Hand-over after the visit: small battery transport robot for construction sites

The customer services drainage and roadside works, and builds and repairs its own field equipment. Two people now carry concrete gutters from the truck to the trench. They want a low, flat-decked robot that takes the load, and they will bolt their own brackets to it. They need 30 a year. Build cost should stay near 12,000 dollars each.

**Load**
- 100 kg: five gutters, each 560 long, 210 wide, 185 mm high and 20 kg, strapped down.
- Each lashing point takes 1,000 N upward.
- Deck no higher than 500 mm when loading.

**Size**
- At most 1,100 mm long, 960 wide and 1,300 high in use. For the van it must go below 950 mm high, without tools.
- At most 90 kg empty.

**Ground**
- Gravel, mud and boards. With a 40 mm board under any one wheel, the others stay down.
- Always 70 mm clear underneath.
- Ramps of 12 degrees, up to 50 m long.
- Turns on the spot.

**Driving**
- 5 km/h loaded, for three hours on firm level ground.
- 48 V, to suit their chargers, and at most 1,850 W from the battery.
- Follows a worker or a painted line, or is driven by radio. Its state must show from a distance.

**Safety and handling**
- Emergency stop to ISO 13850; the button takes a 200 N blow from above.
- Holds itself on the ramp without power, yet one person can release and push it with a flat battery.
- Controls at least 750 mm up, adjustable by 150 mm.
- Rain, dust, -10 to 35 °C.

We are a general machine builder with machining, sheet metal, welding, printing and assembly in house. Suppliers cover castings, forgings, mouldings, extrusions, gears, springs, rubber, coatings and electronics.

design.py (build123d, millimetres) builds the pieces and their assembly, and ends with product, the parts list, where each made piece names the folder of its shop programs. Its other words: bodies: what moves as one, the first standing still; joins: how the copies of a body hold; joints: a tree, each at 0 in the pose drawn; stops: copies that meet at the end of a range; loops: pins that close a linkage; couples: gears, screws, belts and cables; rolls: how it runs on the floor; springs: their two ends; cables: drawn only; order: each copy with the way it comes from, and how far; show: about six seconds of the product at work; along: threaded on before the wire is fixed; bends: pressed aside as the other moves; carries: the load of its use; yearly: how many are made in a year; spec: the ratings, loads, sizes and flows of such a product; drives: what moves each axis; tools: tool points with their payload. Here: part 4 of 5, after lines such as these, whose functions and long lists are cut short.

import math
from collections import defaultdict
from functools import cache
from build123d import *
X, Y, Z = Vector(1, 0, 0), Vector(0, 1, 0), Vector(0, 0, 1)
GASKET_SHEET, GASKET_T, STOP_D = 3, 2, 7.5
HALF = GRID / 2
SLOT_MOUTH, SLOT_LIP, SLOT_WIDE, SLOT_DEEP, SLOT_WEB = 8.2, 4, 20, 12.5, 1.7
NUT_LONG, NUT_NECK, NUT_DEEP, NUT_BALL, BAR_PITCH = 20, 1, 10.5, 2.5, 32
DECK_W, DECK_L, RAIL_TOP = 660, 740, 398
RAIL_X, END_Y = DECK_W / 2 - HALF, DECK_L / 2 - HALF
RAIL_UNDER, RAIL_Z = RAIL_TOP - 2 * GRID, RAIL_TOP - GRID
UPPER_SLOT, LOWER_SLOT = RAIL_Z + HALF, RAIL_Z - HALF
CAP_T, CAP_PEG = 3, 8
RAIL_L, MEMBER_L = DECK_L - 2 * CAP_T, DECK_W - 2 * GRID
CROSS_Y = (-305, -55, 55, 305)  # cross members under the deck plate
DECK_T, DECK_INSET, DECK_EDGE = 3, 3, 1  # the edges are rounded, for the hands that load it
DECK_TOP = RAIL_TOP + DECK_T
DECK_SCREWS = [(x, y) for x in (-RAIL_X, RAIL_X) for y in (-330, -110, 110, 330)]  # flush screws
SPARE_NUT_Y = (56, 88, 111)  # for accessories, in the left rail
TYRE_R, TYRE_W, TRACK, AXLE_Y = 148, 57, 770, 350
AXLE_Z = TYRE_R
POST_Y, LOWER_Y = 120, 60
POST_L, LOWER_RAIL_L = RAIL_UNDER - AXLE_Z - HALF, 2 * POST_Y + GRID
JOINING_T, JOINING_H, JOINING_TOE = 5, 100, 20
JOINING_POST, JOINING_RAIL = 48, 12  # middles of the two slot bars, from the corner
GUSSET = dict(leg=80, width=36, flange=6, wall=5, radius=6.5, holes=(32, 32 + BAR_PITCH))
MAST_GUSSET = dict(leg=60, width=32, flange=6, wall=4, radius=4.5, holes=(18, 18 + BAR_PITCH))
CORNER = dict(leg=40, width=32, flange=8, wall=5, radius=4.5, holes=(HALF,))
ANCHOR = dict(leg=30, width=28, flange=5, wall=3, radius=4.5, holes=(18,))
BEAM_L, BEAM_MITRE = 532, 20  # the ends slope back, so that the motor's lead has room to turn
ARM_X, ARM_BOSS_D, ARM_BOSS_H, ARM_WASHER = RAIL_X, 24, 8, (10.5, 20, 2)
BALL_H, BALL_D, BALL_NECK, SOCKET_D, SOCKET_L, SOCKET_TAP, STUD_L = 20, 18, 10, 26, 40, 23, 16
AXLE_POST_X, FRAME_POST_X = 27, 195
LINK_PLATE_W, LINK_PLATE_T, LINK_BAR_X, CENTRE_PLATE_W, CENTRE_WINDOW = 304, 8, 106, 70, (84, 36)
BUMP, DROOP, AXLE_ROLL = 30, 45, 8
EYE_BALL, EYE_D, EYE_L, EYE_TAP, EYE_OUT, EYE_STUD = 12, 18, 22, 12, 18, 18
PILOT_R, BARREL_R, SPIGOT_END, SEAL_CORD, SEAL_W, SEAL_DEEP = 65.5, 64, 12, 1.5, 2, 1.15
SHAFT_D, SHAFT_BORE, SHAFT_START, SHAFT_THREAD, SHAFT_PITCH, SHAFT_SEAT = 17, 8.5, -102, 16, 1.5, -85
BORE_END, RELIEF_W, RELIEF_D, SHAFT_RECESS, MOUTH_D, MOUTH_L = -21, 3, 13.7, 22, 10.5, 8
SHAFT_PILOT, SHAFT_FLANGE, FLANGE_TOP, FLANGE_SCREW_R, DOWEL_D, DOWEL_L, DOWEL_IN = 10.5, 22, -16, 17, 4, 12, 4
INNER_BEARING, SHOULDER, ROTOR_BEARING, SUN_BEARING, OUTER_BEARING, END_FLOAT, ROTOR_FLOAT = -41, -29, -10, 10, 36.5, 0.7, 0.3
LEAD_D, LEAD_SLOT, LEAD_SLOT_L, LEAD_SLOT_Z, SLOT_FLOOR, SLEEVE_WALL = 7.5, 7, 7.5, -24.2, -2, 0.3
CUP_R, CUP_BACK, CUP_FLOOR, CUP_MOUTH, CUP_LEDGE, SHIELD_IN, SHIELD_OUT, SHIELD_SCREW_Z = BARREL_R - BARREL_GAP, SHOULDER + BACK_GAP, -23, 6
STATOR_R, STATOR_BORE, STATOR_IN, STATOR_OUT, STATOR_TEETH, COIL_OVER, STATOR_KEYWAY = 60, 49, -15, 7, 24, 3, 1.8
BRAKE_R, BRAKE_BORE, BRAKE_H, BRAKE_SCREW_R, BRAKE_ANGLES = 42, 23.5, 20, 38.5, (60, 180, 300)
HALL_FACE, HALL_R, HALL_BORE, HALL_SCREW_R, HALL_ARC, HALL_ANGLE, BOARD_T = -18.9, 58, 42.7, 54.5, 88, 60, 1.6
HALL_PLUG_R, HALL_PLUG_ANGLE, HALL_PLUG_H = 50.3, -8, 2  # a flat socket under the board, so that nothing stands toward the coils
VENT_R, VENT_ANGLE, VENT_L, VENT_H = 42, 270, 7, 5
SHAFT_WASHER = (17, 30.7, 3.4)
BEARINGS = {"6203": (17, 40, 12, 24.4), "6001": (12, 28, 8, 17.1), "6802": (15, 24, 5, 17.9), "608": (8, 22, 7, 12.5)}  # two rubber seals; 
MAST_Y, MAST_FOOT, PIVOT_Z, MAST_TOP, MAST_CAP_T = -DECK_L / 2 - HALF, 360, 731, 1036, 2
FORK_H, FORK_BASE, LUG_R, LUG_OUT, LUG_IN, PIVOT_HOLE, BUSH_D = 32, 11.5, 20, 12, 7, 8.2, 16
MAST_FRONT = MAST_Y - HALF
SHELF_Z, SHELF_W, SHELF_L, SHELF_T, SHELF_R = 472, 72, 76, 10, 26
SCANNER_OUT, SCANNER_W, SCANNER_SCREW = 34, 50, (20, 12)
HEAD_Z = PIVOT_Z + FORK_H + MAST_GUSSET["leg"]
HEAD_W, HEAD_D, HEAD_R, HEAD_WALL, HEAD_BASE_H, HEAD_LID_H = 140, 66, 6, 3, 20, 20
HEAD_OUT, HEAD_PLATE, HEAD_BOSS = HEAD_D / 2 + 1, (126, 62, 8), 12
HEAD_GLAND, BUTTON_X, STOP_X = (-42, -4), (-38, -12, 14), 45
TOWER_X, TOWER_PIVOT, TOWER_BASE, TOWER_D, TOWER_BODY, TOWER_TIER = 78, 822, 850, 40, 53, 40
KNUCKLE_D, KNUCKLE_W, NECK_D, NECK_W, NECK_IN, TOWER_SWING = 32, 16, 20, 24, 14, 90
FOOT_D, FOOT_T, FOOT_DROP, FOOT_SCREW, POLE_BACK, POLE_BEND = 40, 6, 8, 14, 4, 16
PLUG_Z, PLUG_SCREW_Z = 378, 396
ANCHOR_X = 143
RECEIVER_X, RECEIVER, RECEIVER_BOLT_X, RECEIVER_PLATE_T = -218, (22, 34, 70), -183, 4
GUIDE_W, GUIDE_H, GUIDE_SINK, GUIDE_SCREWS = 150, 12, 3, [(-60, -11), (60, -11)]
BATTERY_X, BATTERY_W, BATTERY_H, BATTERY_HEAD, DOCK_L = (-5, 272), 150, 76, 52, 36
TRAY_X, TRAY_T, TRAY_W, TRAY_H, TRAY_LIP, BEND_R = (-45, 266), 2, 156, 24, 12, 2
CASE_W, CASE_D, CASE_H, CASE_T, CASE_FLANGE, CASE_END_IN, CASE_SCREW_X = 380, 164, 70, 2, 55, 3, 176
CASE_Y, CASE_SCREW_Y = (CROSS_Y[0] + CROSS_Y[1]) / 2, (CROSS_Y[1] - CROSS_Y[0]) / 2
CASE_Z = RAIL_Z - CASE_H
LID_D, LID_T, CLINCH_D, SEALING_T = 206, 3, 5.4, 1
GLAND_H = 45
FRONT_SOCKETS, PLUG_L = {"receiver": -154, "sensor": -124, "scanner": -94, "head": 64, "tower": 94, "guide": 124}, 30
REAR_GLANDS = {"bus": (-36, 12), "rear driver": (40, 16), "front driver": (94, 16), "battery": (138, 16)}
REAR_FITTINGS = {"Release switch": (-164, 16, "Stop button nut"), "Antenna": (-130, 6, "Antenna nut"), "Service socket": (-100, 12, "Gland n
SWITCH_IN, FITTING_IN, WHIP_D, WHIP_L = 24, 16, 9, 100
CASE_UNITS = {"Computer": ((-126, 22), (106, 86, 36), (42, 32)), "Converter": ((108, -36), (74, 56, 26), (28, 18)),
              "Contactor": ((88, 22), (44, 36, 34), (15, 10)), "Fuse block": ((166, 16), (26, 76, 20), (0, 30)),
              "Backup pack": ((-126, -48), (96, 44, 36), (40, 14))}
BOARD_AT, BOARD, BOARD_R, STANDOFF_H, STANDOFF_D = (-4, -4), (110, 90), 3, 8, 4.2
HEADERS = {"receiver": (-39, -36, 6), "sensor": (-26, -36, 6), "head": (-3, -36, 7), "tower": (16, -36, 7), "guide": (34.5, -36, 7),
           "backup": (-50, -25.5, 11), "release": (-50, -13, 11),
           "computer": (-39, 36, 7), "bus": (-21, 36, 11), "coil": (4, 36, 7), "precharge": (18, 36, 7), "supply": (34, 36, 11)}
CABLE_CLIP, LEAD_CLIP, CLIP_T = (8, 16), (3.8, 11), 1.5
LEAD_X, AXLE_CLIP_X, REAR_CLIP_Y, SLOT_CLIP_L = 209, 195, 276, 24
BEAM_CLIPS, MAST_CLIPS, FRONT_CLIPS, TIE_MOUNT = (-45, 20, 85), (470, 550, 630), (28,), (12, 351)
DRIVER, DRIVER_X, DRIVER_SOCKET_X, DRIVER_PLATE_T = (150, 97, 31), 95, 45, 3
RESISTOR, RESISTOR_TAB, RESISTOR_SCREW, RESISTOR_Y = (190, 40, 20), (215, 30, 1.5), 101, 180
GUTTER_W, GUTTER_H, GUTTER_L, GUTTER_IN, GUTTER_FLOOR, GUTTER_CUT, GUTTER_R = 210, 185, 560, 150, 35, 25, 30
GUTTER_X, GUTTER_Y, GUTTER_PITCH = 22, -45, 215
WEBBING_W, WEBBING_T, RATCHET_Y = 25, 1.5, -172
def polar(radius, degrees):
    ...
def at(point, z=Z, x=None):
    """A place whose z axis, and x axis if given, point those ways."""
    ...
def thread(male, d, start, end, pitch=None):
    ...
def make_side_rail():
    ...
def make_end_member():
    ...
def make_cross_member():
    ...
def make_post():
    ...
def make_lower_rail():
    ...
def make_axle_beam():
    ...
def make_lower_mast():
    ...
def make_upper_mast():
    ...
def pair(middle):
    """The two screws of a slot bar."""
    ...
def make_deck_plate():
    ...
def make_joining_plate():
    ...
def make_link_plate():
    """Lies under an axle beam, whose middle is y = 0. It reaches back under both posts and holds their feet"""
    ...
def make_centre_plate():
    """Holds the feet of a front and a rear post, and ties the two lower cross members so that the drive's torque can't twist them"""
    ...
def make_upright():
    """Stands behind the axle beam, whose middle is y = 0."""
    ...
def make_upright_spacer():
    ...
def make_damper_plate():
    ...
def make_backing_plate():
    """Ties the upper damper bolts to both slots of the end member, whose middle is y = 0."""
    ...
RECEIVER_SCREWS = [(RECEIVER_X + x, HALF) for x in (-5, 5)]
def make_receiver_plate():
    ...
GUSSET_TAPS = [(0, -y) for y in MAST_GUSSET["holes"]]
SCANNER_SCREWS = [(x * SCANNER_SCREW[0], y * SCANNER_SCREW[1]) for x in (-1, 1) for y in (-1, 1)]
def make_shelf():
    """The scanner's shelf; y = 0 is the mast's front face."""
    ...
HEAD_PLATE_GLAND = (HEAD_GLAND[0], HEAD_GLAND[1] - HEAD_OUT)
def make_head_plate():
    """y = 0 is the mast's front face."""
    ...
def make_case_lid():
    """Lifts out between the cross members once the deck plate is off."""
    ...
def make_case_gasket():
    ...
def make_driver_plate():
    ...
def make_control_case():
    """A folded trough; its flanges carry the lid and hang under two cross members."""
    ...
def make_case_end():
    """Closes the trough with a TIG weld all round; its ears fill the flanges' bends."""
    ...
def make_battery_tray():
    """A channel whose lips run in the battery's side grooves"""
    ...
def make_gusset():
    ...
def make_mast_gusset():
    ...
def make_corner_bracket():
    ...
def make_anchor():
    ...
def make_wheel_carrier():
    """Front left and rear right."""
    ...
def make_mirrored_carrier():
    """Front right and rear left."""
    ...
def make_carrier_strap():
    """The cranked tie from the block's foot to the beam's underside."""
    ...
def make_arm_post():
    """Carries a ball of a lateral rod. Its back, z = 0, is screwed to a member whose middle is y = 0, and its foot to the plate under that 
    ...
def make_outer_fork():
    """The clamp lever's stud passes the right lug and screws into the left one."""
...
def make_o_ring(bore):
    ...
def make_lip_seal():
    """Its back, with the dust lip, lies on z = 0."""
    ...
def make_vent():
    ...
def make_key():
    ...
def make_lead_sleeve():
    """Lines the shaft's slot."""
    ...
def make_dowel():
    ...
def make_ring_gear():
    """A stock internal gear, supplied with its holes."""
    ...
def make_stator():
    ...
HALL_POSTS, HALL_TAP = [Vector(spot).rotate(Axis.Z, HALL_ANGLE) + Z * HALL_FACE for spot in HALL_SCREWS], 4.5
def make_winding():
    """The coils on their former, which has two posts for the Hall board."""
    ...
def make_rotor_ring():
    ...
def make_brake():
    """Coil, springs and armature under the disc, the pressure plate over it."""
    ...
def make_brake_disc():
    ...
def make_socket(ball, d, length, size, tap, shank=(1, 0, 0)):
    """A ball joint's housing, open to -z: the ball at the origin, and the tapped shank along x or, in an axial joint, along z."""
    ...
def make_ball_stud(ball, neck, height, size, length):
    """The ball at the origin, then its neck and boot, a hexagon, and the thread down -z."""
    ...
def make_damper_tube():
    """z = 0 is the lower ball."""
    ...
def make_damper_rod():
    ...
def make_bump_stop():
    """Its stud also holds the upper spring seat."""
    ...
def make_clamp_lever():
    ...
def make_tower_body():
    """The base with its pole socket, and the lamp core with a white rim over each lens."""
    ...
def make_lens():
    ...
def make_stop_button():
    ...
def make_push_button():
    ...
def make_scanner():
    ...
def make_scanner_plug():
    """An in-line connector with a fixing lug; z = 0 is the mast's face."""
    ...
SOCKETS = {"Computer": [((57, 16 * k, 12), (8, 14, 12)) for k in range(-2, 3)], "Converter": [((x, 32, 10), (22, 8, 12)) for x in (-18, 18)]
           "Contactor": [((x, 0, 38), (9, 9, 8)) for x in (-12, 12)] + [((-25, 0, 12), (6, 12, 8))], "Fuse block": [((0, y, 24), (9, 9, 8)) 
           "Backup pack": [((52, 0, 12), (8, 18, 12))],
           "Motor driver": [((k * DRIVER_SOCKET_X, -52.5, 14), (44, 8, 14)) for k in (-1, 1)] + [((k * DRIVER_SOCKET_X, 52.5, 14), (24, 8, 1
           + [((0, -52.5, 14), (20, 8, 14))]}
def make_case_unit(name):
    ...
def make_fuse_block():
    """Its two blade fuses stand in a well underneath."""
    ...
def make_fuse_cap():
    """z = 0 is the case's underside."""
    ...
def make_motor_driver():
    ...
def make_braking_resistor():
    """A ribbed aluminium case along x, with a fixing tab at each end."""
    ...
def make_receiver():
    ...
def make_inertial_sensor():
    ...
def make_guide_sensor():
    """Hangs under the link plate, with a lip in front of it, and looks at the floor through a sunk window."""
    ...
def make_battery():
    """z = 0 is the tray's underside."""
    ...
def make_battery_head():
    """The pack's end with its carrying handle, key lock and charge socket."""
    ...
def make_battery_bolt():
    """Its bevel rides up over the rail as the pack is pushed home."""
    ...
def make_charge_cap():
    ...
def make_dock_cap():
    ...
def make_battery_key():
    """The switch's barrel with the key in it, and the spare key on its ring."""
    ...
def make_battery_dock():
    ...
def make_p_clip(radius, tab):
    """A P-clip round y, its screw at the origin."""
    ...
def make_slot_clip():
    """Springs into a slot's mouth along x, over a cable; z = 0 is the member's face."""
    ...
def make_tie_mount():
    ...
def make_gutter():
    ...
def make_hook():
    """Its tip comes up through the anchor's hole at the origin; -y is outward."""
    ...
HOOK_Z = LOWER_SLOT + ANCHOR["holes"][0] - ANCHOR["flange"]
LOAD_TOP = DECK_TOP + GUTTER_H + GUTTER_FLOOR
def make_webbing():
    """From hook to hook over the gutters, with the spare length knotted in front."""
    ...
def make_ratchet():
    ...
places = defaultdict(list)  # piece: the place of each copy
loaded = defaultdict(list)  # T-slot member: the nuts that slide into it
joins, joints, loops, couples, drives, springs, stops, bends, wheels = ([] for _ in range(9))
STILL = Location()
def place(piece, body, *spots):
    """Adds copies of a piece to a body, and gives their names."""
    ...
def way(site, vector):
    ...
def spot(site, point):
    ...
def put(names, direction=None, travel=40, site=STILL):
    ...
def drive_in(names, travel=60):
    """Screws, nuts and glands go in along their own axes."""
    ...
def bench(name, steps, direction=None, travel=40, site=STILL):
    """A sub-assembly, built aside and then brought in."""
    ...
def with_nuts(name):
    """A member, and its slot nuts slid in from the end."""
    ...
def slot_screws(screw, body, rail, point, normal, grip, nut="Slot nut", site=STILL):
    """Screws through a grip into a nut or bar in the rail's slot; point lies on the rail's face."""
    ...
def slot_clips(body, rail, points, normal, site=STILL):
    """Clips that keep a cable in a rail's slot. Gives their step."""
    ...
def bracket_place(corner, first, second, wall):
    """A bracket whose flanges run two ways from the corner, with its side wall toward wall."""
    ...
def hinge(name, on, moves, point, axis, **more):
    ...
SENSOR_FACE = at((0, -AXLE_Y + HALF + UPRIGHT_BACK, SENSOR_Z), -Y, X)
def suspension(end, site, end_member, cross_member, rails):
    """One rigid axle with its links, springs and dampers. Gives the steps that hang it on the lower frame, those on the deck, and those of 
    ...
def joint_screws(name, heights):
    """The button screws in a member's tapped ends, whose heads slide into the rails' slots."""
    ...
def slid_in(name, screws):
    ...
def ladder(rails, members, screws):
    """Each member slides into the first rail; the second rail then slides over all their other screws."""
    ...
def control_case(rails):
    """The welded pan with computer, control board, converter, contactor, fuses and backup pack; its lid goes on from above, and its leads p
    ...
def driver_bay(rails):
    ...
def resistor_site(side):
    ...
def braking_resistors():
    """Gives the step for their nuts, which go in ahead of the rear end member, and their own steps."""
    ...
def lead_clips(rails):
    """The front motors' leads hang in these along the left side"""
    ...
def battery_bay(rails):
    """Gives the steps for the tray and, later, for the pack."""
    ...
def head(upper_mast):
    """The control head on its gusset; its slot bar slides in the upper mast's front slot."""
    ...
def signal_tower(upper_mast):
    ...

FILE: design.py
def mast(end_member):
    """The folding mast with scanner, head and signal tower, and the brackets that hold it to the deck."""
    [lower] = place("Lower mast", "frame", at((0, MAST_Y, MAST_FOOT), Z, X))
    [upper] = place("Upper mast", "upper mast", at((0, MAST_Y, PIVOT_Z + FORK_H), Z, X))
    pivot = Pos(0, MAST_Y, PIVOT_Z)
    outer, inner = place("Outer fork", "frame", pivot), place("Inner fork", "upper mast", pivot * Rot(180, 0, 0))
    outer_screw = place("Screw M8x30", "frame", pivot * Pos(0, 0, FORK_BASE - FORK_H))
    inner_screw = place("Button screw M8x30", "upper mast", pivot * at((0, 0, FORK_H - FORK_BASE), -Z))
    bush, lever = place("Pivot bush", "upper mast", pivot * at((-BUSH_L / 2, 0, 0), X)), place("Clamp lever", "frame", pivot * at((-HALF, 0, 0), -X, Vector(0, -0.35, -1)))
    cap, foot_cap = place("Mast cap", "upper mast", Pos(0, MAST_Y, MAST_TOP - MAST_CAP_T)), place("Mast cap", "frame", at((0, MAST_Y, MAST_FOOT), -Z, X))
    joins.extend([[cap[0], upper, "press"], [foot_cap[0], lower, "press"]])
    clips = [slot_clips("frame", lower, [(side * HALF, MAST_Y, z) for z in MAST_CLIPS], X * side) for side in (-1, 1)]
    hinge("mast fold", "frame", "upper mast", pivot.position, X, range=[-90, 90], holds_by=inner + outer)
    stops.extend({"joint": "mast fold", "at": end, "between": inner + outer} for end in (-90, 90))
    head_steps, tower_steps = head(upper), signal_tower(upper)
    under = Pos(0, MAST_FRONT, SHELF_Z)
    gusset, shelf = place("Scanner gusset", "frame", bracket_place(under.position, -Y, -Z, -X)), place("Shelf", "frame", under)
    gusset_screws = slot_screws("Button screw M8x16", "frame", lower, (0, MAST_FRONT, SHELF_Z - sum(MAST_GUSSET["holes"]) / 2), -Y, MAST_GUSSET["flange"], "Slot bar")
    shelf_screws = place("Button screw M8x14", "frame", *[under * at((x, y, -MAST_GUSSET["flange"]), -Z) for x, y in GUSSET_TAPS])
    scanner = place("Scanner", "frame", under * Pos(0, -SCANNER_OUT, SHELF_T))
    scanner_screws = place("Screw M3x16", "frame", *[under * at((x, y - SCANNER_OUT, 0), -Z) for x, y in SCANNER_SCREWS])
    plug = place("Scanner plug", "frame", at((0, MAST_FRONT, PLUG_Z), -Y, X))
    plug_screw = slot_screws("Button screw M4x12", "frame", lower, (0, MAST_FRONT, PLUG_SCREW_Z), -Y, 3, "Slot nut M4")
    reach, feet, on_mast, on_deck = CORNER["holes"][0], [], [], []
    for side in (-1, 1):
        feet += place("Corner bracket", "frame", bracket_place((side * HALF, -DECK_L / 2, UPPER_SLOT), X * side, -Y, -Z))
        on_mast += slot_screws("Button screw M8x20", "frame", lower, (side * HALF, MAST_Y, UPPER_SLOT), X * side, CORNER["flange"])
        on_deck += slot_screws("Button screw M8x20", "frame", end_member, (side * (HALF + reach), -DECK_L / 2, UPPER_SLOT), -Y, CORNER["flange"])
    top = [*with_nuts(upper), put(inner, -Z, 20), *drive_in(inner_screw, 60), put(bush, -Z, 30), *head_steps, put(cap, Z, 15), *tower_steps]
    steps = [*with_nuts(lower), put(foot_cap, -Z, 15), *clips, put(outer, Z, 20), *drive_in(outer_screw, 60), put(feet, -Y, 60), *drive_in(on_mast, 22), put(plug, -Y, 20), *drive_in(plug_screw, 15),
             *bench("scanner", [put(shelf), put(scanner, Z, 20), *drive_in(scanner_screws, 20), put(gusset, -Z, 20), *drive_in(shelf_screws, 18)], -Y, 30), *drive_in(gusset_screws, 18),
             *bench("upper mast", top, Z, 50), *drive_in(lever, 50)]
    return bench("mast", steps, -Y, 50) + drive_in(on_deck, 22)


def deck_fittings(rails, ends):
    """Deck plate, caps, receiver and strap anchors. Gives their steps, and the anchors."""
    sheet = place("Deck plate", "frame", Pos(0, 0, RAIL_TOP))
    screws = [name for x, y in DECK_SCREWS for name in slot_screws("Deck screw", "frame", rails[x > 0], (x, y, RAIL_TOP), Z, DECK_T, "Slot nut M4")]
    spare = place("Spring nut", "frame", *[at((DECK_W / 2, y, UPPER_SLOT), X, Y) for y in SPARE_NUT_Y])
    loaded[rails[1]] += spare
    joins.extend([name, rails[1], "clamp"] for name in spare)  # each nut's own spring holds it in the slot
    caps = []
    for side, rail in zip((-1, 1), rails):
        own = place("Rail cap", "frame", *[at((side * RAIL_X, end * RAIL_L / 2, RAIL_Z), Y * end, X) for end in (-1, 1)])
        joins.extend([name, rail, "press"] for name in own)
        caps += own
    face = at((0, -DECK_L / 2, RAIL_Z), -Y, X)
    bracket_plate, receiver = place("Receiver plate", "frame", face), place("Receiver", "frame", face * Pos(RECEIVER_X, HALF, RECEIVER_PLATE_T))
    receiver_screws = place("Screw M3x10", "frame", *[face * at((x, y, 0), -Z) for x, y in RECEIVER_SCREWS])
    washers = place("Washer M8", "frame", *[face * Pos(RECEIVER_BOLT_X, y, RECEIVER_PLATE_T) for y in (-HALF, HALF)])
    bolts = [name for y in (-HALF, HALF) for name in slot_screws("Screw M8x16", "frame", ends[0], (RECEIVER_BOLT_X, y, 0), Z, RECEIVER_PLATE_T + 1.6, site=face)]
    steps = [*drive_in(caps, 15), *bench("receiver", [put(bracket_plate), put(receiver, -Y, 20), *drive_in(receiver_screws, 15)], -Y, 20), *drive_in(washers, 15), *drive_in(bolts, 25)]
    tie_mount = place("Tie mount", "frame", at((TIE_MOUNT[0], -DECK_L / 2, TIE_MOUNT[1]), -Y, X))
    joins.append([tie_mount[0], ends[0], "glue"])
    steps += [put(tie_mount, -Y, 10), slot_clips("frame", ends[0], [(x, -DECK_L / 2, LOWER_SLOT) for x in FRONT_CLIPS], -Y)]
    anchors = {}
    for end, rail in zip((-1, 1), ends):
        for side in (-1, 1):
            point = Vector(side * ANCHOR_X, end * DECK_L / 2, LOWER_SLOT)
            [anchors[side, end]] = place("Anchor", "frame", bracket_place(point + Z * ANCHOR["holes"][0], Y * end, -Z, X * end))
            steps += [put([anchors[side, end]], Y * end, 20), *drive_in(slot_screws("Button screw M8x16", "frame", rail, point, Y * end, ANCHOR["flange"]), 20)]
    return steps + [put(sheet, Z, 20), *drive_in(screws, 20)], sheet[0], anchors


def load(deck, anchors):
    """Three gutters upright and two hung over their walls, under two ratchet straps."""
    upright = place("Gutter", "frame", *[Pos(GUTTER_X, GUTTER_Y + k * GUTTER_PITCH, DECK_TOP) for k in (-1, 0, 1)])
    hung = place("Gutter", "frame", *[at((GUTTER_X, GUTTER_Y + k * GUTTER_PITCH / 2, LOAD_TOP), -Z, X) for k in (-1, 1)])
    joins.extend([*([name, deck, "rests"] for name in upright), *([hung[k], upright[k + j], "rests"] for k in (0, 1) for j in (0, 1))])
    steps = [put(upright, Z, GUTTER_H), put(hung, Z, GUTTER_H)]
    for side in (-1, 1):
        [webbing], [ratchet] = place("Webbing", "frame", Pos(side * ANCHOR_X, 0, 0)), place("Ratchet", "frame", Pos(side * ANCHOR_X, RATCHET_Y, LOAD_TOP))
        for end in (-1, 1):
            [hook] = place("Hook", "frame", at((side * ANCHOR_X, end * (DECK_L / 2 + ANCHOR["holes"][0]), HOOK_Z), Z, -X * end))
            joins.extend([[hook, anchors[side, end], "linked"], [webbing, hook, "tie"]])  # a sewn loop through the hook's eye
            steps.append({"put": [hook], "path": [[0, 0, -20], [0, 60 * end, 0]]})
        joins.append([webbing, ratchet, "tie"])  # a strap is two lengths, one sewn to the ratchet and one wound on its spool
        steps += [put([ratchet], Z, 20), {"put": [webbing], "in_place": "wound"}]
    return steps


def robot():
    """Places every copy, and gives the order of assembly."""
    rails = place("Side rail", "frame", *[at((side * RAIL_X, -RAIL_L / 2, RAIL_Z), Y, -X) for side in (-1, 1)])
    ends = place("End member", "frame", *[at((-MEMBER_L / 2, end * END_Y, RAIL_Z), X, Y) for end in (-1, 1)])
    crosses = place("Cross member", "frame", *[at((-MEMBER_L / 2, y, UPPER_SLOT), X, Y) for y in CROSS_Y])
    lower_rails = place("Lower rail", "frame", *[at((side * RAIL_X, -LOWER_RAIL_L / 2, AXLE_Z), Y, -X) for side in (-1, 1)])
    lower_crosses = place("Cross member", "frame", *[at((-MEMBER_L / 2, end * LOWER_Y, AXLE_Z), X, Y) for end in (-1, 1)])
    screws = {name: joint_screws(name, (-HALF, HALF) if name in ends else (0,)) for name in ends + crosses + lower_crosses}
    post_steps, joining_steps = [], []
    for side, rail, lower_rail in zip((-1, 1), rails, lower_rails):
        for end in (-1, 1):
            x, y, outside = side * RAIL_X, end * POST_Y, side * DECK_W / 2
            [post] = place("Post", "frame", at((x, y, AXLE_Z + HALF), Z, X))
            turned = side != end
            joining = place("Joining plate", "frame", at((outside + side * JOINING_T * turned, y, AXLE_Z), X * end, Y * end))
            joining_screws = (slot_screws("Screw M8x16", "frame", post, (outside, y, AXLE_Z + JOINING_POST), X * side, JOINING_T, "Slot bar")
                              + slot_screws("Screw M8x16", "frame", lower_rail, (outside, y - end * JOINING_RAIL, AXLE_Z), X * side, JOINING_T, "Slot bar"))
            point, reach = Vector(x, y + end * HALF, RAIL_UNDER), sum(GUSSET["holes"]) / 2
            gusset = place("Gusset", "frame", bracket_place(point, Y * end, -Z, X * side))
            gusset_screws = (slot_screws("Screw M8x16", "frame", post, point - Z * reach, Y * end, GUSSET["flange"], "Slot bar")
                             + slot_screws("Screw M8x16", "frame", rail, point + Y * end * reach, -Z, GUSSET["flange"], "Slot bar"))
            post_steps += [*bench(post, with_nuts(post), -Z, 30), put(gusset, X * side, 50), *drive_in(gusset_screws, 18)]
            joining_steps += [put(joining, X * side, 20), *drive_in(joining_screws, 25)]
    axles = [suspension(end, Rot(0, 0, 180 * k), ends[k], lower_crosses[k], rails) for k, end in enumerate(("front", "rear"))]
    tray_steps, pack_steps = battery_bay(lower_crosses)
    case_steps, driver_steps, mast_steps = control_case(crosses[:2]), driver_bay(crosses[2:]) + lead_clips(crosses[:3]), mast(ends[0])
    fitting_steps, deck, anchors = deck_fittings(rails, ends)
    resistor_nuts, resistor_steps = braking_resistors()
    centre_plates = place("Centre plate", "frame", *[Pos(side * FRAME_POST_X, 0, AXLE_Z - HALF - LINK_PLATE_T) for side in (-1, 1)])
    chassis = [*ladder(lower_rails, lower_crosses, screws), *tray_steps, put(centre_plates, -Z, 20), *axles[0][0], *axles[1][0]]
    return [*ladder(rails, [ends[0], *crosses], screws), resistor_nuts, *slid_in(ends[1], screws), *resistor_steps, *case_steps, *driver_steps,
            *post_steps, *axles[0][1], *axles[1][1], *bench("chassis", chassis, -Z, 200), *joining_steps, *axles[0][2], *axles[1][2], *fitting_steps, *mast_steps, *pack_steps, *load(deck, anchors)]


order = robot()


# ---------------------------------------------------------------- cables

cables = []
RED, BLUE, DARK, GREY = "#b02020 rubber", "#2040a0 rubber", "black rubber", "#8d939b rubber"
SIGNAL_D, POWER_D = 4.5, 9
CASE_LEVEL, DRIVER_LEVEL = CASE_Z + GLAND_H, RAIL_Z - DRIVER_PLATE_T - SOCKETS["Motor driver"][0][0][2]
SLOT_CABLE = HALF - SLOT_LIP - 4  # a cable's middle, lying in a slot


def on(body, *points, site=STILL):
    return [(body, Vector(spot(site, point))) for point in points]


def fixed(*points):
    return on("frame", *points)


def lay(d, finish, corners, widest=8):
    """A cable along corners (body, point), each rounded as widely as its legs allow, up to so many diameters."""
    points = [point for _, point in corners]
    legs = [b - a for a, b in zip(points, points[1:])]
    turns = [0, *(math.tan(math.radians(a.get_angle(b)) / 2) for a, b in zip(legs, legs[1:])), 0]
    room = [leg.length / (turns[k] + turns[k + 1] + 1e-9) for k, leg in enumerate(legs)]
    through = [(corners[0][0], points[0], legs[0])]
    for k in range(1, len(legs)):
        cut = turns[k] * min(room[k - 1], room[k], widest * d)
        through += [(corners[k][0], points[k] + leg.normalized() * side * cut, leg) for side, leg in ((-1, legs[k - 1]), (1, legs[k]))]
    through.append((corners[-1][0], points[-1], legs[-1]))
    apart = [here for here, before in zip(through, [None, *through]) if before is None or (here[1] - before[1]).length > 0.1]
    cables.append({"d": d, "finish": finish, "through": [[body, spot(STILL, point), way(STILL, leg.normalized())] for body, point, leg in apart]})


def terminal(name, k):
    """The top of a socket or terminal of a unit in the control case."""
    (x, y), (middle, size) = CASE_UNITS[name][0], SOCKETS[name][k]
    return Vector(x, CASE_Y + y, CASE_Z + CASE_T + size[2] / 2) + Vector(middle)


def header(name):
    return Vector(BOARD_AT[0], CASE_Y + BOARD_AT[1], CASE_Z + STANDOFF_H + BOARD_T) + Vector(HEADERS[name])


def driver_socket(side, k):
    (x, y, _), size = SOCKETS["Motor driver"][k]
    return Vector(side * DRIVER_X + x, -CASE_Y - y - math.copysign(size[1] / 2, y), DRIVER_LEVEL)


def rear_gland(name, out):
    return Vector(REAR_GLANDS[name][0], CASE_Y + CASE_D / 2 + out, CASE_LEVEL)


def fitting(name, inside):
    return Vector(REAR_FITTINGS[name][0], CASE_Y + CASE_D / 2 - inside, CASE_LEVEL)


def down_to(end, height):
    return Vector(end.X, end.Y, CASE_Z + height), end


def into_case(name, end, height):
    """Under the front member, through a plug and its socket, and down to a header or a unit."""
    x, wall, under = FRONT_SOCKETS[name], CASE_Y - CASE_D / 2, RAIL_UNDER - 5
    return fixed((x, -DECK_L / 2 + 10, under), (x, wall - PLUG_L - 30, under), (x, wall - PLUG_L - 10, CASE_LEVEL), (x, wall + 8, CASE_LEVEL), (x, wall + 24, CASE_LEVEL), *down_to(end, height))


def motor_cores(axle, hub):
    """The lead's cores from the shaft's bore along the cup's groove: three phases, the Hall board's six, and the brake's two"""
    start, level, floor, coil = SHOULDER - 5, LEAD_SLOT_Z - 0.2, CUP_FLOOR + 1.1, (STATOR_BORE + STATOR_R) / 2 - 1.5
    for y, finish in ((-2.1, RED), (0, BLUE), (2.1, DARK)):
        lay(2, finish, on(axle, (0, y, start), (0, y, level), (coil, y, level), (coil, y, STATOR_IN - COIL_OVER), site=hub), 3.05)
    plug = Vector(HALL_PLUG_R, -3, HALL_FACE - BOARD_T - HALL_PLUG_H / 2).rotate(Axis.Z, HALL_ANGLE + HALL_PLUG_ANGLE)
    lay(1.6, GREY, on(axle, (-2, 1, start), (-2, 1, level), (14, 1, level), (22, 4.2, level), (BRAKE_R + 2, 4.2, level), (BRAKE_R + 9, 4, floor), (*polar(coil - 3, 22), floor), (*polar(coil - 2, HALL_ANGLE - 22), floor), plug, site=hub), 3.05)
    lay(1.4, GREY, on(axle, (-2, -1, start), (-2, -1, level), (14, -1, level), (22, -4.2, level), (30, -4.2, level), (34, -4.2, CUP_FLOOR), site=hub), 3.05)


def wheel_leads(end, site, ways):
    """An axle's two motor leads, which turn behind the beam into their clips and rise in slack loops on one side; ways: where each goes on from there."""
    axle, middle, back, high = f"{end} axle", site * Pos(0, -AXLE_Y, AXLE_Z), HALF + LEAD_CLIP[0] + CLIP_T, LEAD_CLIP[1]
    clipped = [(BEAM_L / 2 - 2, 0, 0), (252, 42, 2), (AXLE_CLIP_X + 19, back, high), (AXLE_CLIP_X - 32, back, high)]
    loops_up = {1: [(160, 62, 50), (204, 84, 80)],
                -1: [(-140, back, 42), (-110, 0, 50), (-72, 0, SLOT_CABLE), (112, 0, SLOT_CABLE), (140, 0, 56), (130, 50, 72)]}
    for side, onward in zip((1, -1), ways):
        hub = middle * Rot(0, 0, 90 - 90 * side) * at((TRACK / 2, 0, 0), X, -Z)
        lay(LEAD_D, DARK, on(axle, (0, 0, SHOULDER - 5), site=hub) + on(axle, *[(side * x, y, z) for x, y, z in clipped], *loops_up[side], site=middle) + onward, 3.05)
        motor_cores(axle, hub)


def motor_cables():
    hung, ways = RAIL_Z - CABLE_CLIP[0] - CLIP_T, []
    for shift, k, back in ((3.8, 0, 60), (-3.8, 1, 26)):
        x, socket = LEAD_X + shift, driver_socket(1, k)
        ways.append(fixed((x, -326, 280), (x, -326, hung), (x, socket.Y + back, hung), socket + Y * back, socket))
    wheel_leads("front", STILL, ways)
    hung, ways = RAIL_Z - DRIVER_PLATE_T - LEAD_CLIP[0] - CLIP_T, []
    for socket in (driver_socket(-1, k) for k in (0, 1)):
        ways.append(fixed((socket.X, REAR_CLIP_Y + 32, 285), (socket.X, REAR_CLIP_Y + 32, hung), (socket.X, REAR_CLIP_Y - 12, hung), socket + Y * 8, socket))
    wheel_leads("rear", Rot(0, 0, 180), ways)


def power_cables():
    dock = Vector(BATTERY_X[0] - DOCK_L / 2, 20, AXLE_Z + HALF + TRAY_T + BATTERY_H)
    branch, fused, plus, minus = (terminal("Fuse block", k) for k in range(4))
    pack = rear_gland("battery", -10)
    lay(POWER_D, DARK, fixed(dock, dock + Z * 44, rear_gland("battery", 123) - Z * 30, rear_gland("battery", 66), pack))
    lay(3.5, RED, fixed(pack - X * 2, pack + Vector(-2, -30, 0), *down_to(plus, GLAND_H)))
    lay(3.5, DARK, fixed(pack + X * 2, pack + Vector(2, -16, 0), *down_to(minus + X * 2, GLAND_H)))
    lay(3.5, RED, fixed(*down_to(fused, 60)[::-1], *down_to(terminal("Contactor", 1), 60)))
    for name, side in (("front driver", 1), ("rear driver", -1)):
        socket, inside = driver_socket(side, 4), rear_gland(name, -10)
        lay(POWER_D, DARK, fixed(inside, rear_gland(name, 70), socket - Y * 50, socket))
        lay(3.5, RED, fixed(inside - Z * 2, inside + Vector(0, -10, -2), *down_to(terminal("Contactor", 0) + X * 2 * side, 60)))
        lay(3.5, DARK, fixed(inside + Z * 2, inside + Vector(0, -14, 2), *down_to(minus + Vector(-2, 2 * side, 0), 56 - 2 * side)))
    lay(2, RED, fixed(*down_to(branch, 44)[::-1], *down_to(terminal("Converter", 1) + X * 5, 44)))
    lay(2, DARK, fixed(*down_to(minus - Y * 3, 38)[::-1], *down_to(terminal("Converter", 1) - X * 5, 38)))
    for shift, finish in ((-1.3, RED), (1.3, DARK)):
        for start, end, height in ((terminal("Converter", 0) - X * 6, header("supply"), 52), (terminal("Converter", 0) + X * 6, terminal("Computer", 1), 62),
                                   (terminal("Contactor", 2), header("coil"), 36)):
            lay(2, finish, fixed(*down_to(start + X * shift, height + shift)[::-1], *down_to(end + X * shift, height + shift)))
    for start, shift in ((branch + Y * 3, 1.3), (terminal("Contactor", 0) + Y * 3, -1.3)):
        lay(2, RED, fixed(*down_to(start, 54 + shift)[::-1], *down_to(header("precharge") + X * shift, 54 + shift)))
    lay(4, DARK, fixed(*down_to(terminal("Backup pack", 0), 40)[::-1], *down_to(header("backup"), 40)))
    lay(4, DARK, fixed(fitting("Release switch", SWITCH_IN), fitting("Release switch", 70) + Z * 7, *down_to(header("release"), GLAND_H + 7)))
    for side in (-1, 1):
        socket, end = driver_socket(side, 5), Vector(spot(resistor_site(side), (RESISTOR[0] / 2, 0, RESISTOR[2] / 2 + 2)))
        lay(5, DARK, fixed(socket, socket + Y * 22, socket + Vector(side * 40, 34, -16), end + Vector(-side * 50, 28, -13), end + Y * 28, end))


def signal_cables():
    lay(3, GREY, fixed(*down_to(header("computer"), 40)[::-1], *down_to(terminal("Computer", 2), 40)))
    for name, d, k in (("Antenna", 2, 3), ("Service socket", 3, 4)):
        start, end = fitting(name, FITTING_IN), terminal("Computer", k)
        lay(d, GREY, fixed(start, (start.X, end.Y, CASE_LEVEL), *down_to(end, GLAND_H)))
    first, onward, last = driver_socket(-1, 3), driver_socket(-1, 2), driver_socket(1, 2)
    lay(SIGNAL_D, GREY, fixed(*down_to(header("bus"), GLAND_H)[::-1], rear_gland("bus", -22), rear_gland("bus", 70), first - Y * 50, first))
    lay(SIGNAL_D, GREY, fixed(onward, onward - Y * 22, onward + Vector(40, -22, -24), last + Vector(-40, -22, -24), last - Y * 22, last))
    face = -DECK_L / 2
    lay(4, DARK, fixed((RECEIVER_X, face - 32, UPPER_SLOT - RECEIVER[1] / 2), (RECEIVER_X + 2, face - 32, 318), (FRONT_SOCKETS["receiver"], face - 16, RAIL_UNDER - 5))
        + into_case("receiver", header("receiver"), 62))
    slope = SENSOR_FACE * Pos(0, 0, GASKET_T) * SENSOR_GLAND
    lay(SIGNAL_D, DARK, on("front axle", (0, 0, -49), (0, 0, 40), site=slope) + on("front axle", (-42, -409, 190), (-36, -400, 262))
        + fixed((FRONT_SOCKETS["sensor"], face - 22, RAIL_UNDER - 5)) + into_case("sensor", header("sensor"), 55))
    low, x = AXLE_Z - HALF - LINK_PLATE_T - GUIDE_H / 2, FRONT_SOCKETS["guide"]
    lay(SIGNAL_D, DARK, on("front axle", (40, -AXLE_Y + 6, low), (40, -268, low), (70, -268, 180), (110, -268, 225))
        + fixed((x, -308, 275), (x, -308, CASE_LEVEL)) + into_case("guide", header("guide"), 55)[3:], 4)


def mast_cables():
    face, under = -DECK_L / 2, RAIL_UNDER - 5
    x, y, floor = HEAD_GLAND[0], MAST_FRONT + HEAD_PLATE_GLAND[1], HEAD_Z + HEAD_PLATE[2]
    side, lid = FRONT_SOCKETS["head"], floor + HEAD_BASE_H + GASKET_T + HEAD_LID_H
    # The spare length for raising the head hangs in a loop and lies in the front member's slot
    tucked = -END_Y - SLOT_CABLE
    slack = fixed((-66, MAST_Y, 398), (-46, MAST_Y - 4, 294), (-84, face - 12, 292), (-80, face - 6, 330), (-30, face - 5, LOWER_SLOT), (0, tucked, LOWER_SLOT), (side - 14, tucked, LOWER_SLOT),
                  (side + 6, face - 20, LOWER_SLOT), (side, face - 14, under - 8))
    lay(5, GREY, on("head", (x, y, floor), (x, y, 792), (x - 8, y - 6, 735)) + fixed((-27, MAST_Y - 22, 700), (-27, MAST_Y, 682), (-SLOT_CABLE, MAST_Y, 655), (-SLOT_CABLE, MAST_Y, 440))
        + slack + into_case("head", header("head"), GLAND_H)[1:])
    for button, drop in [*((b, 20) for b in BUTTON_X[1:]), (STOP_X, 28)]:  # a pair of cores to each switch
        rise, run = floor + 15, lid - drop - 7
        lay(1.6, GREY, on("head", (x, y, floor), (x, y, rise), (x + 20, y, rise), (button, MAST_FRONT - HEAD_OUT, run), (button, MAST_FRONT - HEAD_OUT, lid - drop)))
    lay(1.6, GREY, on("head", (x, y, floor), (x, y, floor + 8), (BUTTON_X[0], MAST_FRONT - HEAD_OUT, floor + 16), (BUTTON_X[0], MAST_FRONT - HEAD_OUT, lid - 20)))
    side, out = FRONT_SOCKETS["tower"], TOWER_PIVOT + POLE_EXIT
    lay(5, DARK, on("tower", (TOWER_X, MAST_Y, TOWER_BASE + NECK_IN), (TOWER_X, MAST_Y, out), (TOWER_X, MAST_Y + 2 * POLE_BEND, out))
        + on("upper mast", (TOWER_X - 42, MAST_Y + 2 * POLE_BEND, out - 3), (30, MAST_Y + 2, 800), (54, MAST_Y - 2, 740))
        + fixed((SLOT_CABLE, MAST_Y, 668), (SLOT_CABLE, MAST_Y, 428), (side, MAST_Y, 392), (side, face - 22, under)) + into_case("tower", header("tower"), GLAND_H))
    y, z, plug = MAST_FRONT - SCANNER_OUT, SHELF_Z + SHELF_T + 6, MAST_FRONT - 10
    lay(4, DARK, fixed((-SCANNER_W / 2, y, z), (-44, y, z), (-44, y - 36, z), (44, y - 36, z), (44, MAST_Y - 10, z), (26, MAST_Y - 10, 450), (42, plug, 405), (42, plug, PLUG_Z), (HALF, plug, PLUG_Z)))
    side = FRONT_SOCKETS["scanner"]
    lay(4, DARK, fixed((-32, plug, PLUG_Z), (-72, plug, PLUG_Z), (side, face - 24, under)) + into_case("scanner", terminal("Computer", 0) + X * 2, GLAND_H))


motor_cables()
power_cables()
signal_cables()
mast_cables()

# ---------------------------------------------------------------- the product

BLACK, SILVER, STEEL, PLASTIC = "#1b1c1f anodised", "aluminium", "zinc steel", "black plastic"
SECTION, PLATE, SHEET = "aluminium 6063-T6", "aluminium 6061-T6", "aluminium 5052-H32"


def made(material, finish, *names, **more):
    return {name: {"folder": name.lower().replace(" ", "_"), "material": material, "finish": finish, **more} for name in names}


def unit(name, finish, material, grams, *threads, **more):
    return {"bought": name, "finish": finish, "material": material, "grams": grams, **({"threads": list(threads)} if threads else {}), **more}


def slot_nut_threads(size, holes=(0,)):
    return [thread(False, size, (x, 0, -NUT_NECK), (x, 0, -NUT_DEEP)) for x in holes]

# Screws and studs that have no lock nut, jam nut or lock washer go in with thread locker, which no join names
SCREWS = {
    **{f"Screw M{size}": f"ISO4762 M{size}" for size in ("3x5", "3x10", "3x16", "3x25", "4x16", "4x35", "6x20", "6x25", "6x70", "8x16", "8x20", "8x30", "8x35", "8x40", "8x50", "10x25")},
    **{f"Button screw M{size}": f"ISO7380 M{size}" for size in ("4x10", "4x12", "4x20", "4x25", "8x12", "8x14", "8x16", "8x20", "8x30")},
    **{f"Sunk screw M{size}": f"ISO10642 M{size}" for size in ("3x8", "5x12")},
    "Deck screw": "ISO10642 M4x12", "Pan screw": "ISO7045 M2.5x5", "Collar bolt": "ISO4017 M6x30", "Set screw": "ISO4026 M4x10", "Stator screw": "ISO4026 M4x5"}
NUT_KINDS = {"Lock nut M6": "ISO7040 M6", "Antenna nut": "ISO4035 M6x0.75", "Jam nut": "ISO4035 M10", "Shaft nut": "ISO4035 M16x1.5",
             "Gland nut M12": "ISO4035 M12x1.5", "Gland nut M16": "ISO4035 M16x1.5", "Button nut": "ISO4035 M12x1", "Stop button nut": "ISO4035 M16x1"}
MOTOR = "frameless inner-rotor BLDC motor 120 x 22, 24 slots, 20 poles, 48 V 430 W, 4.2 Nm, 7 Nm peak, insulation class F"
BRAKE = "spring-applied disc brake 84 x 20, bore 47, 24 V 18 W to release and 12 V 4.5 W to hold, 5 Nm"
LINK_JOINT, ARM_JOINT, DAMPER_JOINT = "angle ball joint M10, ball 18, with boot", "axial ball joint M10, ball 18, 25 degrees each way, with boot", "angle ball joint M8 with boot"
DAMPER = f"oil damper 24 x 98, stroke {BUMP + DROOP}, with a rubber rebound stop"
TOWER = "signal tower 40 mm, three LED tiers, 24 V 3 W"
PACK = "lithium-ion battery pack 48 V 20 Ah with protection board, thermistor, charge socket, and key lock with spring bolt"
DOCK = "battery dock with keyed blade contacts, 60 A"


def screws(name):
    return [spot * make_screw(SCREWS[name]) for spot in places[name]]


def nuts(name):
    return [spot * make_nut(NUT_KINDS[name]) for spot in places[name]]


def copies(name, shape):
    return [spot * shape for spot in places[name]]


if __name__ == "__main__":
    assembly = Compound(children=[
        *copies("Side rail", make_side_rail()),  # Side rail
        *copies("End member", make_end_member()),  # End member
        *copies("Cross member", make_cross_member()),  # Cross member
        *copies("Post", make_post()),  # Post
        *copies("Lower rail", make_lower_rail()),  # Lower rail
        *copies("Axle beam", make_axle_beam()),  # Axle beam
        *copies("Lower mast", make_lower_mast()),  # Lower mast
        *copies("Upper mast", make_upper_mast()),  # Upper mast
        *copies("Deck plate", make_deck_plate()),  # Deck plate
        *copies("Case lid", make_case_lid()),  # Case lid
        *copies("Driver plate", make_driver_plate()),  # Driver plate
        *copies("Control case", make_control_case()),  # Control case
        *copies("Case end", make_case_end()),  # Case end
        *copies("Battery tray", make_battery_tray()),  # Battery tray
        *copies("Backing plate", make_backing_plate()),  # Backing plate
        *copies("Joining plate", make_joining_plate()),  # Joining plate
        *copies("Link plate", make_link_plate()),  # Link plate
        *copies("Centre plate", make_centre_plate()),  # Centre plate
        *copies("Upright", make_upright()),  # Upright
        *copies("Upright spacer", make_upright_spacer()),  # Upright spacer
        *copies("Damper plate", make_damper_plate()),  # Damper plate
        *copies("Gusset", make_gusset()),  # Gusset
        *copies("Corner bracket", make_corner_bracket()),  # Corner bracket
        *copies("Anchor", make_anchor()),  # Anchor
        *copies("Wheel carrier", make_wheel_carrier()),  # Wheel carrier
        *copies("Mirrored carrier", make_mirrored_carrier()),  # Mirrored carrier
        *copies("Carrier strap", make_carrier_strap()),  # Carrier strap
        *copies("Outer fork", make_outer_fork()),  # Outer fork
        *copies("Inner fork", make_inner_fork()),  # Inner fork
        *copies("Seat spacer", make_seat_spacer()),  # Seat spacer
        *copies("Damper foot", make_damper_foot()),  # Damper foot
        *copies("Stator carrier", make_stator_carrier()),  # Stator carrier
        *copies("End shield", make_end_shield()),  # End shield
        *copies("Receiver plate", make_receiver_plate()),  # Receiver plate
        *copies("Shelf", make_shelf()),  # Shelf
        *copies("Head plate", make_head_plate()),  # Head plate
        *copies("Arm post", make_arm_post()),  # Arm post
        *copies("Rim", make_rim()),  # Rim
        *copies("Outer cover", make_outer_cover()),  # Outer cover
        *copies("Inner cover", make_inner_cover()),  # Inner cover
        *copies("Scanner gusset", make_mast_gusset()),  # Scanner gusset
        *copies("Head gusset", make_mast_gusset()),  # Head gusset
        *copies("Collar", make_collar()),  # Collar
        *copies("Seal sleeve", make_seal_sleeve()),  # Seal sleeve
        *copies("Spring seat", make_spring_seat()),  # Spring seat
        *copies("Wheel shaft", make_wheel_shaft()),  # Wheel shaft
        *copies("Sun gear", make_sun_gear()),  # Sun gear
        *copies("Planet gear", make_planet_gear()),  # Planet gear
        *copies("Planet pin", make_planet_pin()),  # Planet pin
        *copies("Planet carrier", make_planet_carrier()),  # Planet carrier
        *copies("Rotor disc", make_rotor_disc()),  # Rotor disc
        *copies("Pivot bush", make_pivot_bush()),  # Pivot bush
        *copies("Arm rod", make_arm_rod()),  # Arm rod
        *copies("Lateral rod", make_lateral_rod()),  # Lateral rod
        *copies("Spring", make_spring()),  # Spring
        *copies("Head base", make_head_base()),  # Head base
        *copies("Head lid", make_head_lid()),  # Head lid
        *copies("Tower foot", make_tower_foot()),  # Tower foot
        *copies("Tower knuckle", make_tower_knuckle()),  # Tower knuckle
        *copies("Sensor case", make_sensor_case()),  # Sensor case
        *copies("Case gasket", make_case_gasket()),  # Case gasket
        *copies("Head gasket", make_head_gasket()),  # Head gasket
        *copies("Sensor gasket", make_sensor_gasket()),  # Sensor gasket
        *copies("Hall board", make_hall_board()),  # Hall board
        *copies("Control board", make_control_board()),  # Control board
        *screws("Screw M3x5"),  # Screw M3x5
        *screws("Screw M3x10"),  # Screw M3x10
        *screws("Screw M3x16"),  # Screw M3x16
        *screws("Screw M3x25"),  # Screw M3x25
        *screws("Screw M4x16"),  # Screw M4x16
        *screws("Screw M4x35"),  # Screw M4x35
        *screws("Screw M6x20"),  # Screw M6x20
        *screws("Screw M6x25"),  # Screw M6x25
        *screws("Screw M6x70"),  # Screw M6x70
        *screws("Screw M8x16"),  # Screw M8x16
        *screws("Screw M8x20"),  # Screw M8x20
        *screws("Screw M8x30"),  # Screw M8x30
        *screws("Screw M8x35"),  # Screw M8x35
        *screws("Screw M8x40"),  # Screw M8x40
        *screws("Screw M8x50"),  # Screw M8x50
        *screws("Screw M10x25"),  # Screw M10x25
        *screws("Button screw M4x10"),  # Button screw M4x10
        *screws("Button screw M4x12"),  # Button screw M4x12
        *screws("Button screw M4x20"),  # Button screw M4x20
        *screws("Button screw M4x25"),  # Button screw M4x25
        *screws("Button screw M8x12"),  # Button screw M8x12
        *screws("Button screw M8x14"),  # Button screw M8x14
        *screws("Button screw M8x16"),  # Button screw M8x16
        *screws("Button screw M8x20"),  # Button screw M8x20
        *screws("Button screw M8x30"),  # Button screw M8x30
        *screws("Sunk screw M3x8"),  # Sunk screw M3x8
        *screws("Sunk screw M5x12"),  # Sunk screw M5x12
        *screws("Stator screw"),  # Stator screw
        *screws("Deck screw"),  # Deck screw
        *screws("Pan screw"),  # Pan screw
        *screws("Collar bolt"),  # Collar bolt
        *screws("Set screw"),  # Set screw
        *nuts("Lock nut M6"),  # Lock nut M6
        *nuts("Antenna nut"),  # Antenna nut
        *nuts("Jam nut"),  # Jam nut
        *nuts("Shaft nut"),  # Shaft nut
        *nuts("Gland nut M12"),  # Gland nut M12
        *nuts("Gland nut M16"),  # Gland nut M16
        *nuts("Button nut"),  # Button nut
        *nuts("Stop button nut"),  # Stop button nut
        *copies("Washer M8", make_ring(8.4, 16, 1.6)),  # Washer M8
        *copies("Washer M10", make_ring(*ARM_WASHER)),  # Washer M10
        *copies("Clinch nut", make_clinch_nut()),  # Clinch nut
        *copies("Inner ring 6203", make_inner_ring("6203")),  # Inner ring 6203
        *copies("Outer ring 6203", make_outer_ring("6203")),  # Outer ring 6203
        *copies("Inner ring 6001", make_inner_ring("6001")),  # Inner ring 6001
        *copies("Outer ring 6001", make_outer_ring("6001")),  # Outer ring 6001
        *copies("Inner ring 6802", make_inner_ring("6802")),  # Inner ring 6802
        *copies("Outer ring 6802", make_outer_ring("6802")),  # Outer ring 6802
        *copies("Inner ring 608", make_inner_ring("608")),  # Inner ring 608
        *copies("Outer ring 608", make_outer_ring("608")),  # Outer ring 608
        *copies("Gland M12", make_gland(12)),  # Gland M12
        *copies("Gland M16", make_gland(16)),  # Gland M16
        *copies("Receiver socket", make_panel_socket()),  # Receiver socket
        *copies("Sensor socket", make_panel_socket()),  # Sensor socket
        *copies("Scanner socket", make_panel_socket()),  # Scanner socket
        *copies("Head socket", make_panel_socket()),  # Head socket
        *copies("Tower socket", make_panel_socket()),  # Tower socket
        *copies("Guide socket", make_panel_socket()),  # Guide socket
        *copies("Service socket", make_service_socket()),  # Service socket
        *copies("Release switch", make_release_switch()),  # Release switch
        *copies("Antenna", make_antenna()),  # Antenna
        *copies("Standoff", make_standoff()),  # Standoff
        *copies("Shaft washer", make_ring(*SHAFT_WASHER)),  # Shaft washer
        *copies("Lid spacer", make_ring(4.3, STOP_D, GASKET_T)),  # Lid spacer
        *copies("Sealing washer M3", make_ring(3.6, 7.5, SEALING_T)),  # Sealing washer M3
        *copies("Sealing washer M4", make_ring(4.5, 7, SEALING_T)),  # Sealing washer M4
        *copies("Insert", make_insert()),  # Insert
        *copies("Cover seal", make_o_ring(2 * PILOT_R)),  # Cover seal
        *copies("Sleeve seal", make_o_ring(SHAFT_D)),  # Sleeve seal
        *copies("Lip seal", make_lip_seal()),  # Lip seal
        *copies("Vent", make_vent()),  # Vent
        *copies("Slot nut", make_slot_nut()),  # Slot nut
        *copies("Slot nut M4", make_slot_nut(4)),  # Slot nut M4
        *copies("Slot bar", make_slot_nut(8, pair(0))),  # Slot bar
        *copies("Spring nut", make_slot_nut(6)),  # Spring nut
        *copies("Rail cap", make_cap(2, CAP_T)),  # Rail cap
        *copies("Mast cap", make_cap(1, MAST_CAP_T)),  # Mast cap
        *copies("Cable clip", make_p_clip(*CABLE_CLIP)),  # Cable clip
        *copies("Lead clip", make_p_clip(*LEAD_CLIP)),  # Lead clip
        *copies("Slot clip", make_slot_clip()),  # Slot clip
        *copies("Tie mount", make_tie_mount()),  # Tie mount
        *copies("Lead seal", make_ring(LEAD_D, MOUTH_D + 0.6, MOUTH_L)),  # Lead seal
        *copies("Lead sleeve", make_lead_sleeve()),  # Lead sleeve
        *copies("Dowel", make_dowel()),  # Dowel
        *copies("Wave washer", make_ring(12.2, 16.8, END_FLOAT)),  # Wave washer
        *copies("Ring gear", make_ring_gear()),  # Ring gear
        *copies("Key", make_key()),  # Key
        *copies("Tyre", make_tyre()),  # Tyre
        *copies("Valve", make_valve()),  # Valve
        *copies("Stator", make_stator()),  # Stator
        *copies("Winding", make_winding()),  # Winding
        *copies("Rotor ring", make_rotor_ring()),  # Rotor ring
        *copies("Brake", make_brake()),  # Brake
        *copies("Brake disc", make_brake_disc()),  # Brake disc
        *copies("Link socket", make_socket(BALL_D, SOCKET_D, SOCKET_L, 10, SOCKET_TAP)),  # Link socket
        *copies("Link stud", make_ball_stud(BALL_D, BALL_NECK, BALL_H, 10, STUD_L)),  # Link stud
        *copies("Arm socket", make_socket(BALL_D, SOCKET_D, SOCKET_L, 10, SOCKET_TAP, (0, 0, 1))),  # Arm socket
        *copies("Arm stud", make_ball_stud(BALL_D, BALL_NECK, BALL_H, 10, STUD_L)),  # Arm stud
        *copies("Damper eye", make_socket(EYE_BALL, EYE_D, EYE_L, 8, EYE_TAP)),  # Damper eye
        *copies("Damper stud", make_ball_stud(EYE_BALL, EYE_BALL / 2, EYE_OUT, 8, EYE_STUD)),  # Damper stud
        *copies("Damper tube", make_damper_tube()),  # Damper tube
        *copies("Damper rod", make_damper_rod()),  # Damper rod
        *copies("Bump stop", make_bump_stop()),  # Bump stop
        *copies("Clamp lever", make_clamp_lever()),  # Clamp lever
        *copies("Tower body", make_tower_body()),  # Tower body
        *copies("Green lens", make_lens()),  # Green lens
        *copies("Amber lens", make_lens()),  # Amber lens
        *copies("Red lens", make_lens()),  # Red lens
        *copies("Stop button", make_stop_button()),  # Stop button
        *copies("Push button", make_push_button()),  # Push button
        *copies("Scanner", make_scanner()),  # Scanner
        *copies("Scanner plug", make_scanner_plug()),  # Scanner plug
        *copies("Receiver", make_receiver()),  # Receiver
        *copies("Inertial sensor", make_inertial_sensor()),  # Inertial sensor
        *copies("Guide sensor", make_guide_sensor()),  # Guide sensor
        *copies("Computer", make_case_unit("Computer")),  # Computer
        *copies("Converter", make_case_unit("Converter")),  # Converter
        *copies("Contactor", make_case_unit("Contactor")),  # Contactor
        *copies("Fuse block", make_fuse_block()),  # Fuse block
        *copies("Fuse cap", make_fuse_cap()),  # Fuse cap
        *copies("Backup pack", make_case_unit("Backup pack")),  # Backup pack
        *copies("Motor driver", make_motor_driver()),  # Motor driver
        *copies("Braking resistor", make_braking_resistor()),  # Braking resistor
        *copies("Battery", make_battery()),  # Battery
        *copies("Battery head", make_battery_head()),  # Battery head
        *copies("Battery key", make_battery_key()),  # Battery key
        *copies("Battery bolt", make_battery_bolt()),  # Battery bolt
        *copies("Charge cap", make_charge_cap()),  # Charge cap
        *copies("Battery dock", make_battery_dock()),  # Battery dock
        *copies("Dock cap", make_dock_cap()),  # Dock cap
        *copies("Gutter", make_gutter()),  # Gutter
        *copies("Webbing", make_webbing()),  # Webbing
        *copies("Hook", make_hook()),  # Hook
        *copies("Ratchet", make_ratchet()),  # Ratchet
    ])

product = {
    "name": "Construction site transport robot",
    "yearly": 30,
    "pieces": {
        **made(SECTION, BLACK, "Side rail", "End member", "Cross member", "Post", "Lower rail", "Axle beam"),
        **made(SECTION, SILVER, "Lower mast", "Upper mast"),
        **made(SHEET, SILVER, "Deck plate", "Case lid", "Driver plate"),
        **made(SHEET, "#6d7074 paint", "Control case", "Case end"),
        **made(SHEET, BLACK, "Battery tray", "Backing plate"),
        **made(PLATE, SILVER, "Joining plate", "Link plate", "Centre plate", "Upright", "Upright spacer", "Damper plate", "Gusset", "Corner bracket", "Anchor", "Wheel carrier",
               "Mirrored carrier", "Carrier strap", "Outer fork", "Inner fork", "Seat spacer", "Damper foot", "End shield"),
        **made(PLATE, BLACK, "Receiver plate", "Shelf", "Head plate", "Arm post", "Rim", "Outer cover", "Inner cover", "Stator carrier"),
        **made(PLATE, SILVER, "Scanner gusset", folder="mast_gusset"),
        **made(PLATE, BLACK, "Head gusset", folder="mast_gusset"),
        **made(PLATE, "#b3202a anodised", "Collar"),
        **made(PLATE, "#2447b5 anodised", "Spring seat"),
        **made("alloy steel 42CrMo4", "blackened steel", "Wheel shaft", threads=[thread(True, SHAFT_THREAD, (0, 0, SHAFT_START), (0, 0, SHAFT_SEAT - RELIEF_W), SHAFT_PITCH)]),
        **made("alloy steel 42CrMo4", "steel", "Sun gear", "Planet gear", "Planet pin", "Planet carrier"),
        **made("steel C45", "blackened steel", "Rotor disc"),
        **made("stainless steel 303", "stainless steel", "Pivot bush", "Arm rod", "Lateral rod", "Seal sleeve"),
        **made("spring steel", "#d9d3b4 paint", "Spring"),
        **made("PA12", PLASTIC, "Head base"),
        **made("PA12", "#e9ebf2 plastic", "Head lid", "Tower foot", "Tower knuckle"),
        **made("PA12", "#9b9c98 plastic", "Sensor case"),
        **made("foam", "black rubber", "Case gasket", "Head gasket", "Sensor gasket"),  # closed-cell EPDM sponge
        **made("FR4", "#1d6b3a plastic", "Hall board", "Control board"),
        **{name: {"bought": standard, "finish": "stainless steel"} for name, standard in {**SCREWS, **NUT_KINDS, "Washer M8": "ISO7089 M8", "Washer M10": "ISO7089 M10", "Clinch nut": "CLINCH M4"}.items()},
        **{f"{ring} ring {name}": {"bought": f"BEARING {name}"} for name in BEARINGS for ring in ("Inner", "Outer")},
        **{f"Gland M{size}": {"bought": f"GLAND M{size}", "finish": PLASTIC} for size in GLANDS},
        "Standoff": unit("blind self-clinching stand-off M3 x 8", STEEL, "steel", 0.7, thread(False, 3, (0, 0, STANDOFF_H), (0, 0, STANDOFF_H - STANDOFF_TAP))),
        "Shaft washer": unit("wedge-locking washer pair M16, wide", STEEL, "steel", 13),
        "Lid spacer": unit("spacer 4.3 x 7.5 x 2", SILVER, "aluminium", 0.2),
        **{f"Sealing washer M{size}": unit(f"bonded seal M{size}, steel with an NBR lip", STEEL, "steel", 0.2) for size in (3, 4)},
        "Insert": {"bought": "INSERT M4x6"},
        "Cover seal": {"bought": "ORING 131x1.5"},
        "Sleeve seal": {"bought": "ORING 17x1.5"},
        "Lip seal": unit("radial shaft seal 25 x 35 x 5 with garter spring and dust lip, greased", "black rubber", "rubber NBR", 4),
        "Vent": unit("screw-in membrane vent M6 with O-ring, IP67", PLASTIC, "PA6", 1, thread(True, 6, (0, 0, 0), (0, 0, -VENT_L))),
        "Dowel": unit(f"coiled spring pin ISO 8750 {DOWEL_D} x {DOWEL_L}, for holes of 4 to 4.12", "blackened steel", "spring steel", 0.8),
        "Wave washer": unit("wave spring washer 12.2 x 16.8 x 0.25, 1.4 high when free", "steel", "spring steel", 0.2, flexible=True),
        "Ring gear": unit("internal spur gear, module 1, 100 teeth, 125 x 10, C45, with fixing holes", "steel", "steel", 335),
        "Slot nut": unit("T-slot nut with spring ball, series 8, M8", STEEL, "steel", 12, *slot_nut_threads(8)),
        "Slot nut M4": unit("T-slot nut with spring ball, series 8, M4", STEEL, "steel", 15, *slot_nut_threads(4)),
        "Slot bar": unit("T-slot bar with spring ball, series 8, two M8 at 32", STEEL, "steel", 34, *slot_nut_threads(8, pair(0))),
        "Spring nut": unit("T-slot nut with spring clip, series 8, M6", STEEL, "steel", 14, *slot_nut_threads(6)),
        "Rail cap": unit("end cap for 40 x 80 section", "#26282c plastic", "PA6", 11),
        "Mast cap": unit("end cap for 40 x 40 section", "#c4c7cc plastic", "PA6", 4),
        "Cable clip": unit("P-clip 16 mm", PLASTIC, "PA6", 2),
        "Lead clip": unit("P-clip 7.5 mm", PLASTIC, "PA6", 1),
        "Slot clip": unit("cable retaining clip for series 8 slots", "#55585d plastic", "PP", 0.4),
        "Tie mount": unit("self-adhesive cable tie mount 13 x 13", "white plastic", "PA6", 0.8),
        "Lead seal": unit("cable grommet 7.5 x 11.1 x 8", "black rubber", "rubber EPDM", 0.4),
        "Lead sleeve": unit("PTFE sleeve 7 x 0.3, cut to length, as a grommet", "white plastic", "PTFE", 0.2),
        "Key": unit("parallel key DIN 6885 A 5x5x25", "steel", "steel", 4.7),
        "Tyre": unit("tubeless pneumatic tyre 57-178, block tread", "#2b2c2e rubber", "rubber NR", 800),
        "Valve": unit("screw-in tyre valve M6 with O-ring and cap", "chrome", "brass", 9, thread(True, 6, (0, 0, 0), (0, 0, -8))),
        "Stator": unit(MOTOR, "steel", "steel", 380),
        "Winding": unit(MOTOR, "copper", "copper", 240, *[thread(False, 2.5, post, post + Z * HALL_TAP) for post in HALL_POSTS]),
        "Rotor ring": unit(MOTOR, "steel", "steel", 265),
        "Brake": unit(BRAKE, STEEL, "steel", 450),
        "Brake disc": unit(BRAKE, "#5a4632 paint", "steel", 30),
        "Link socket": unit(LINK_JOINT, "black paint", "steel", 70, thread(False, 10, (SOCKET_L, 0, 0), (SOCKET_L - SOCKET_TAP, 0, 0))),
        "Arm socket": unit(ARM_JOINT, "black paint", "steel", 70, thread(False, 10, (0, 0, SOCKET_L), (0, 0, SOCKET_L - SOCKET_TAP))),
        **{name: unit(joint, STEEL, "steel", 48, thread(True, 10, (0, 0, -BALL_H), (0, 0, -BALL_H - STUD_L))) for name, joint in (("Link stud", LINK_JOINT), ("Arm stud", ARM_JOINT))},
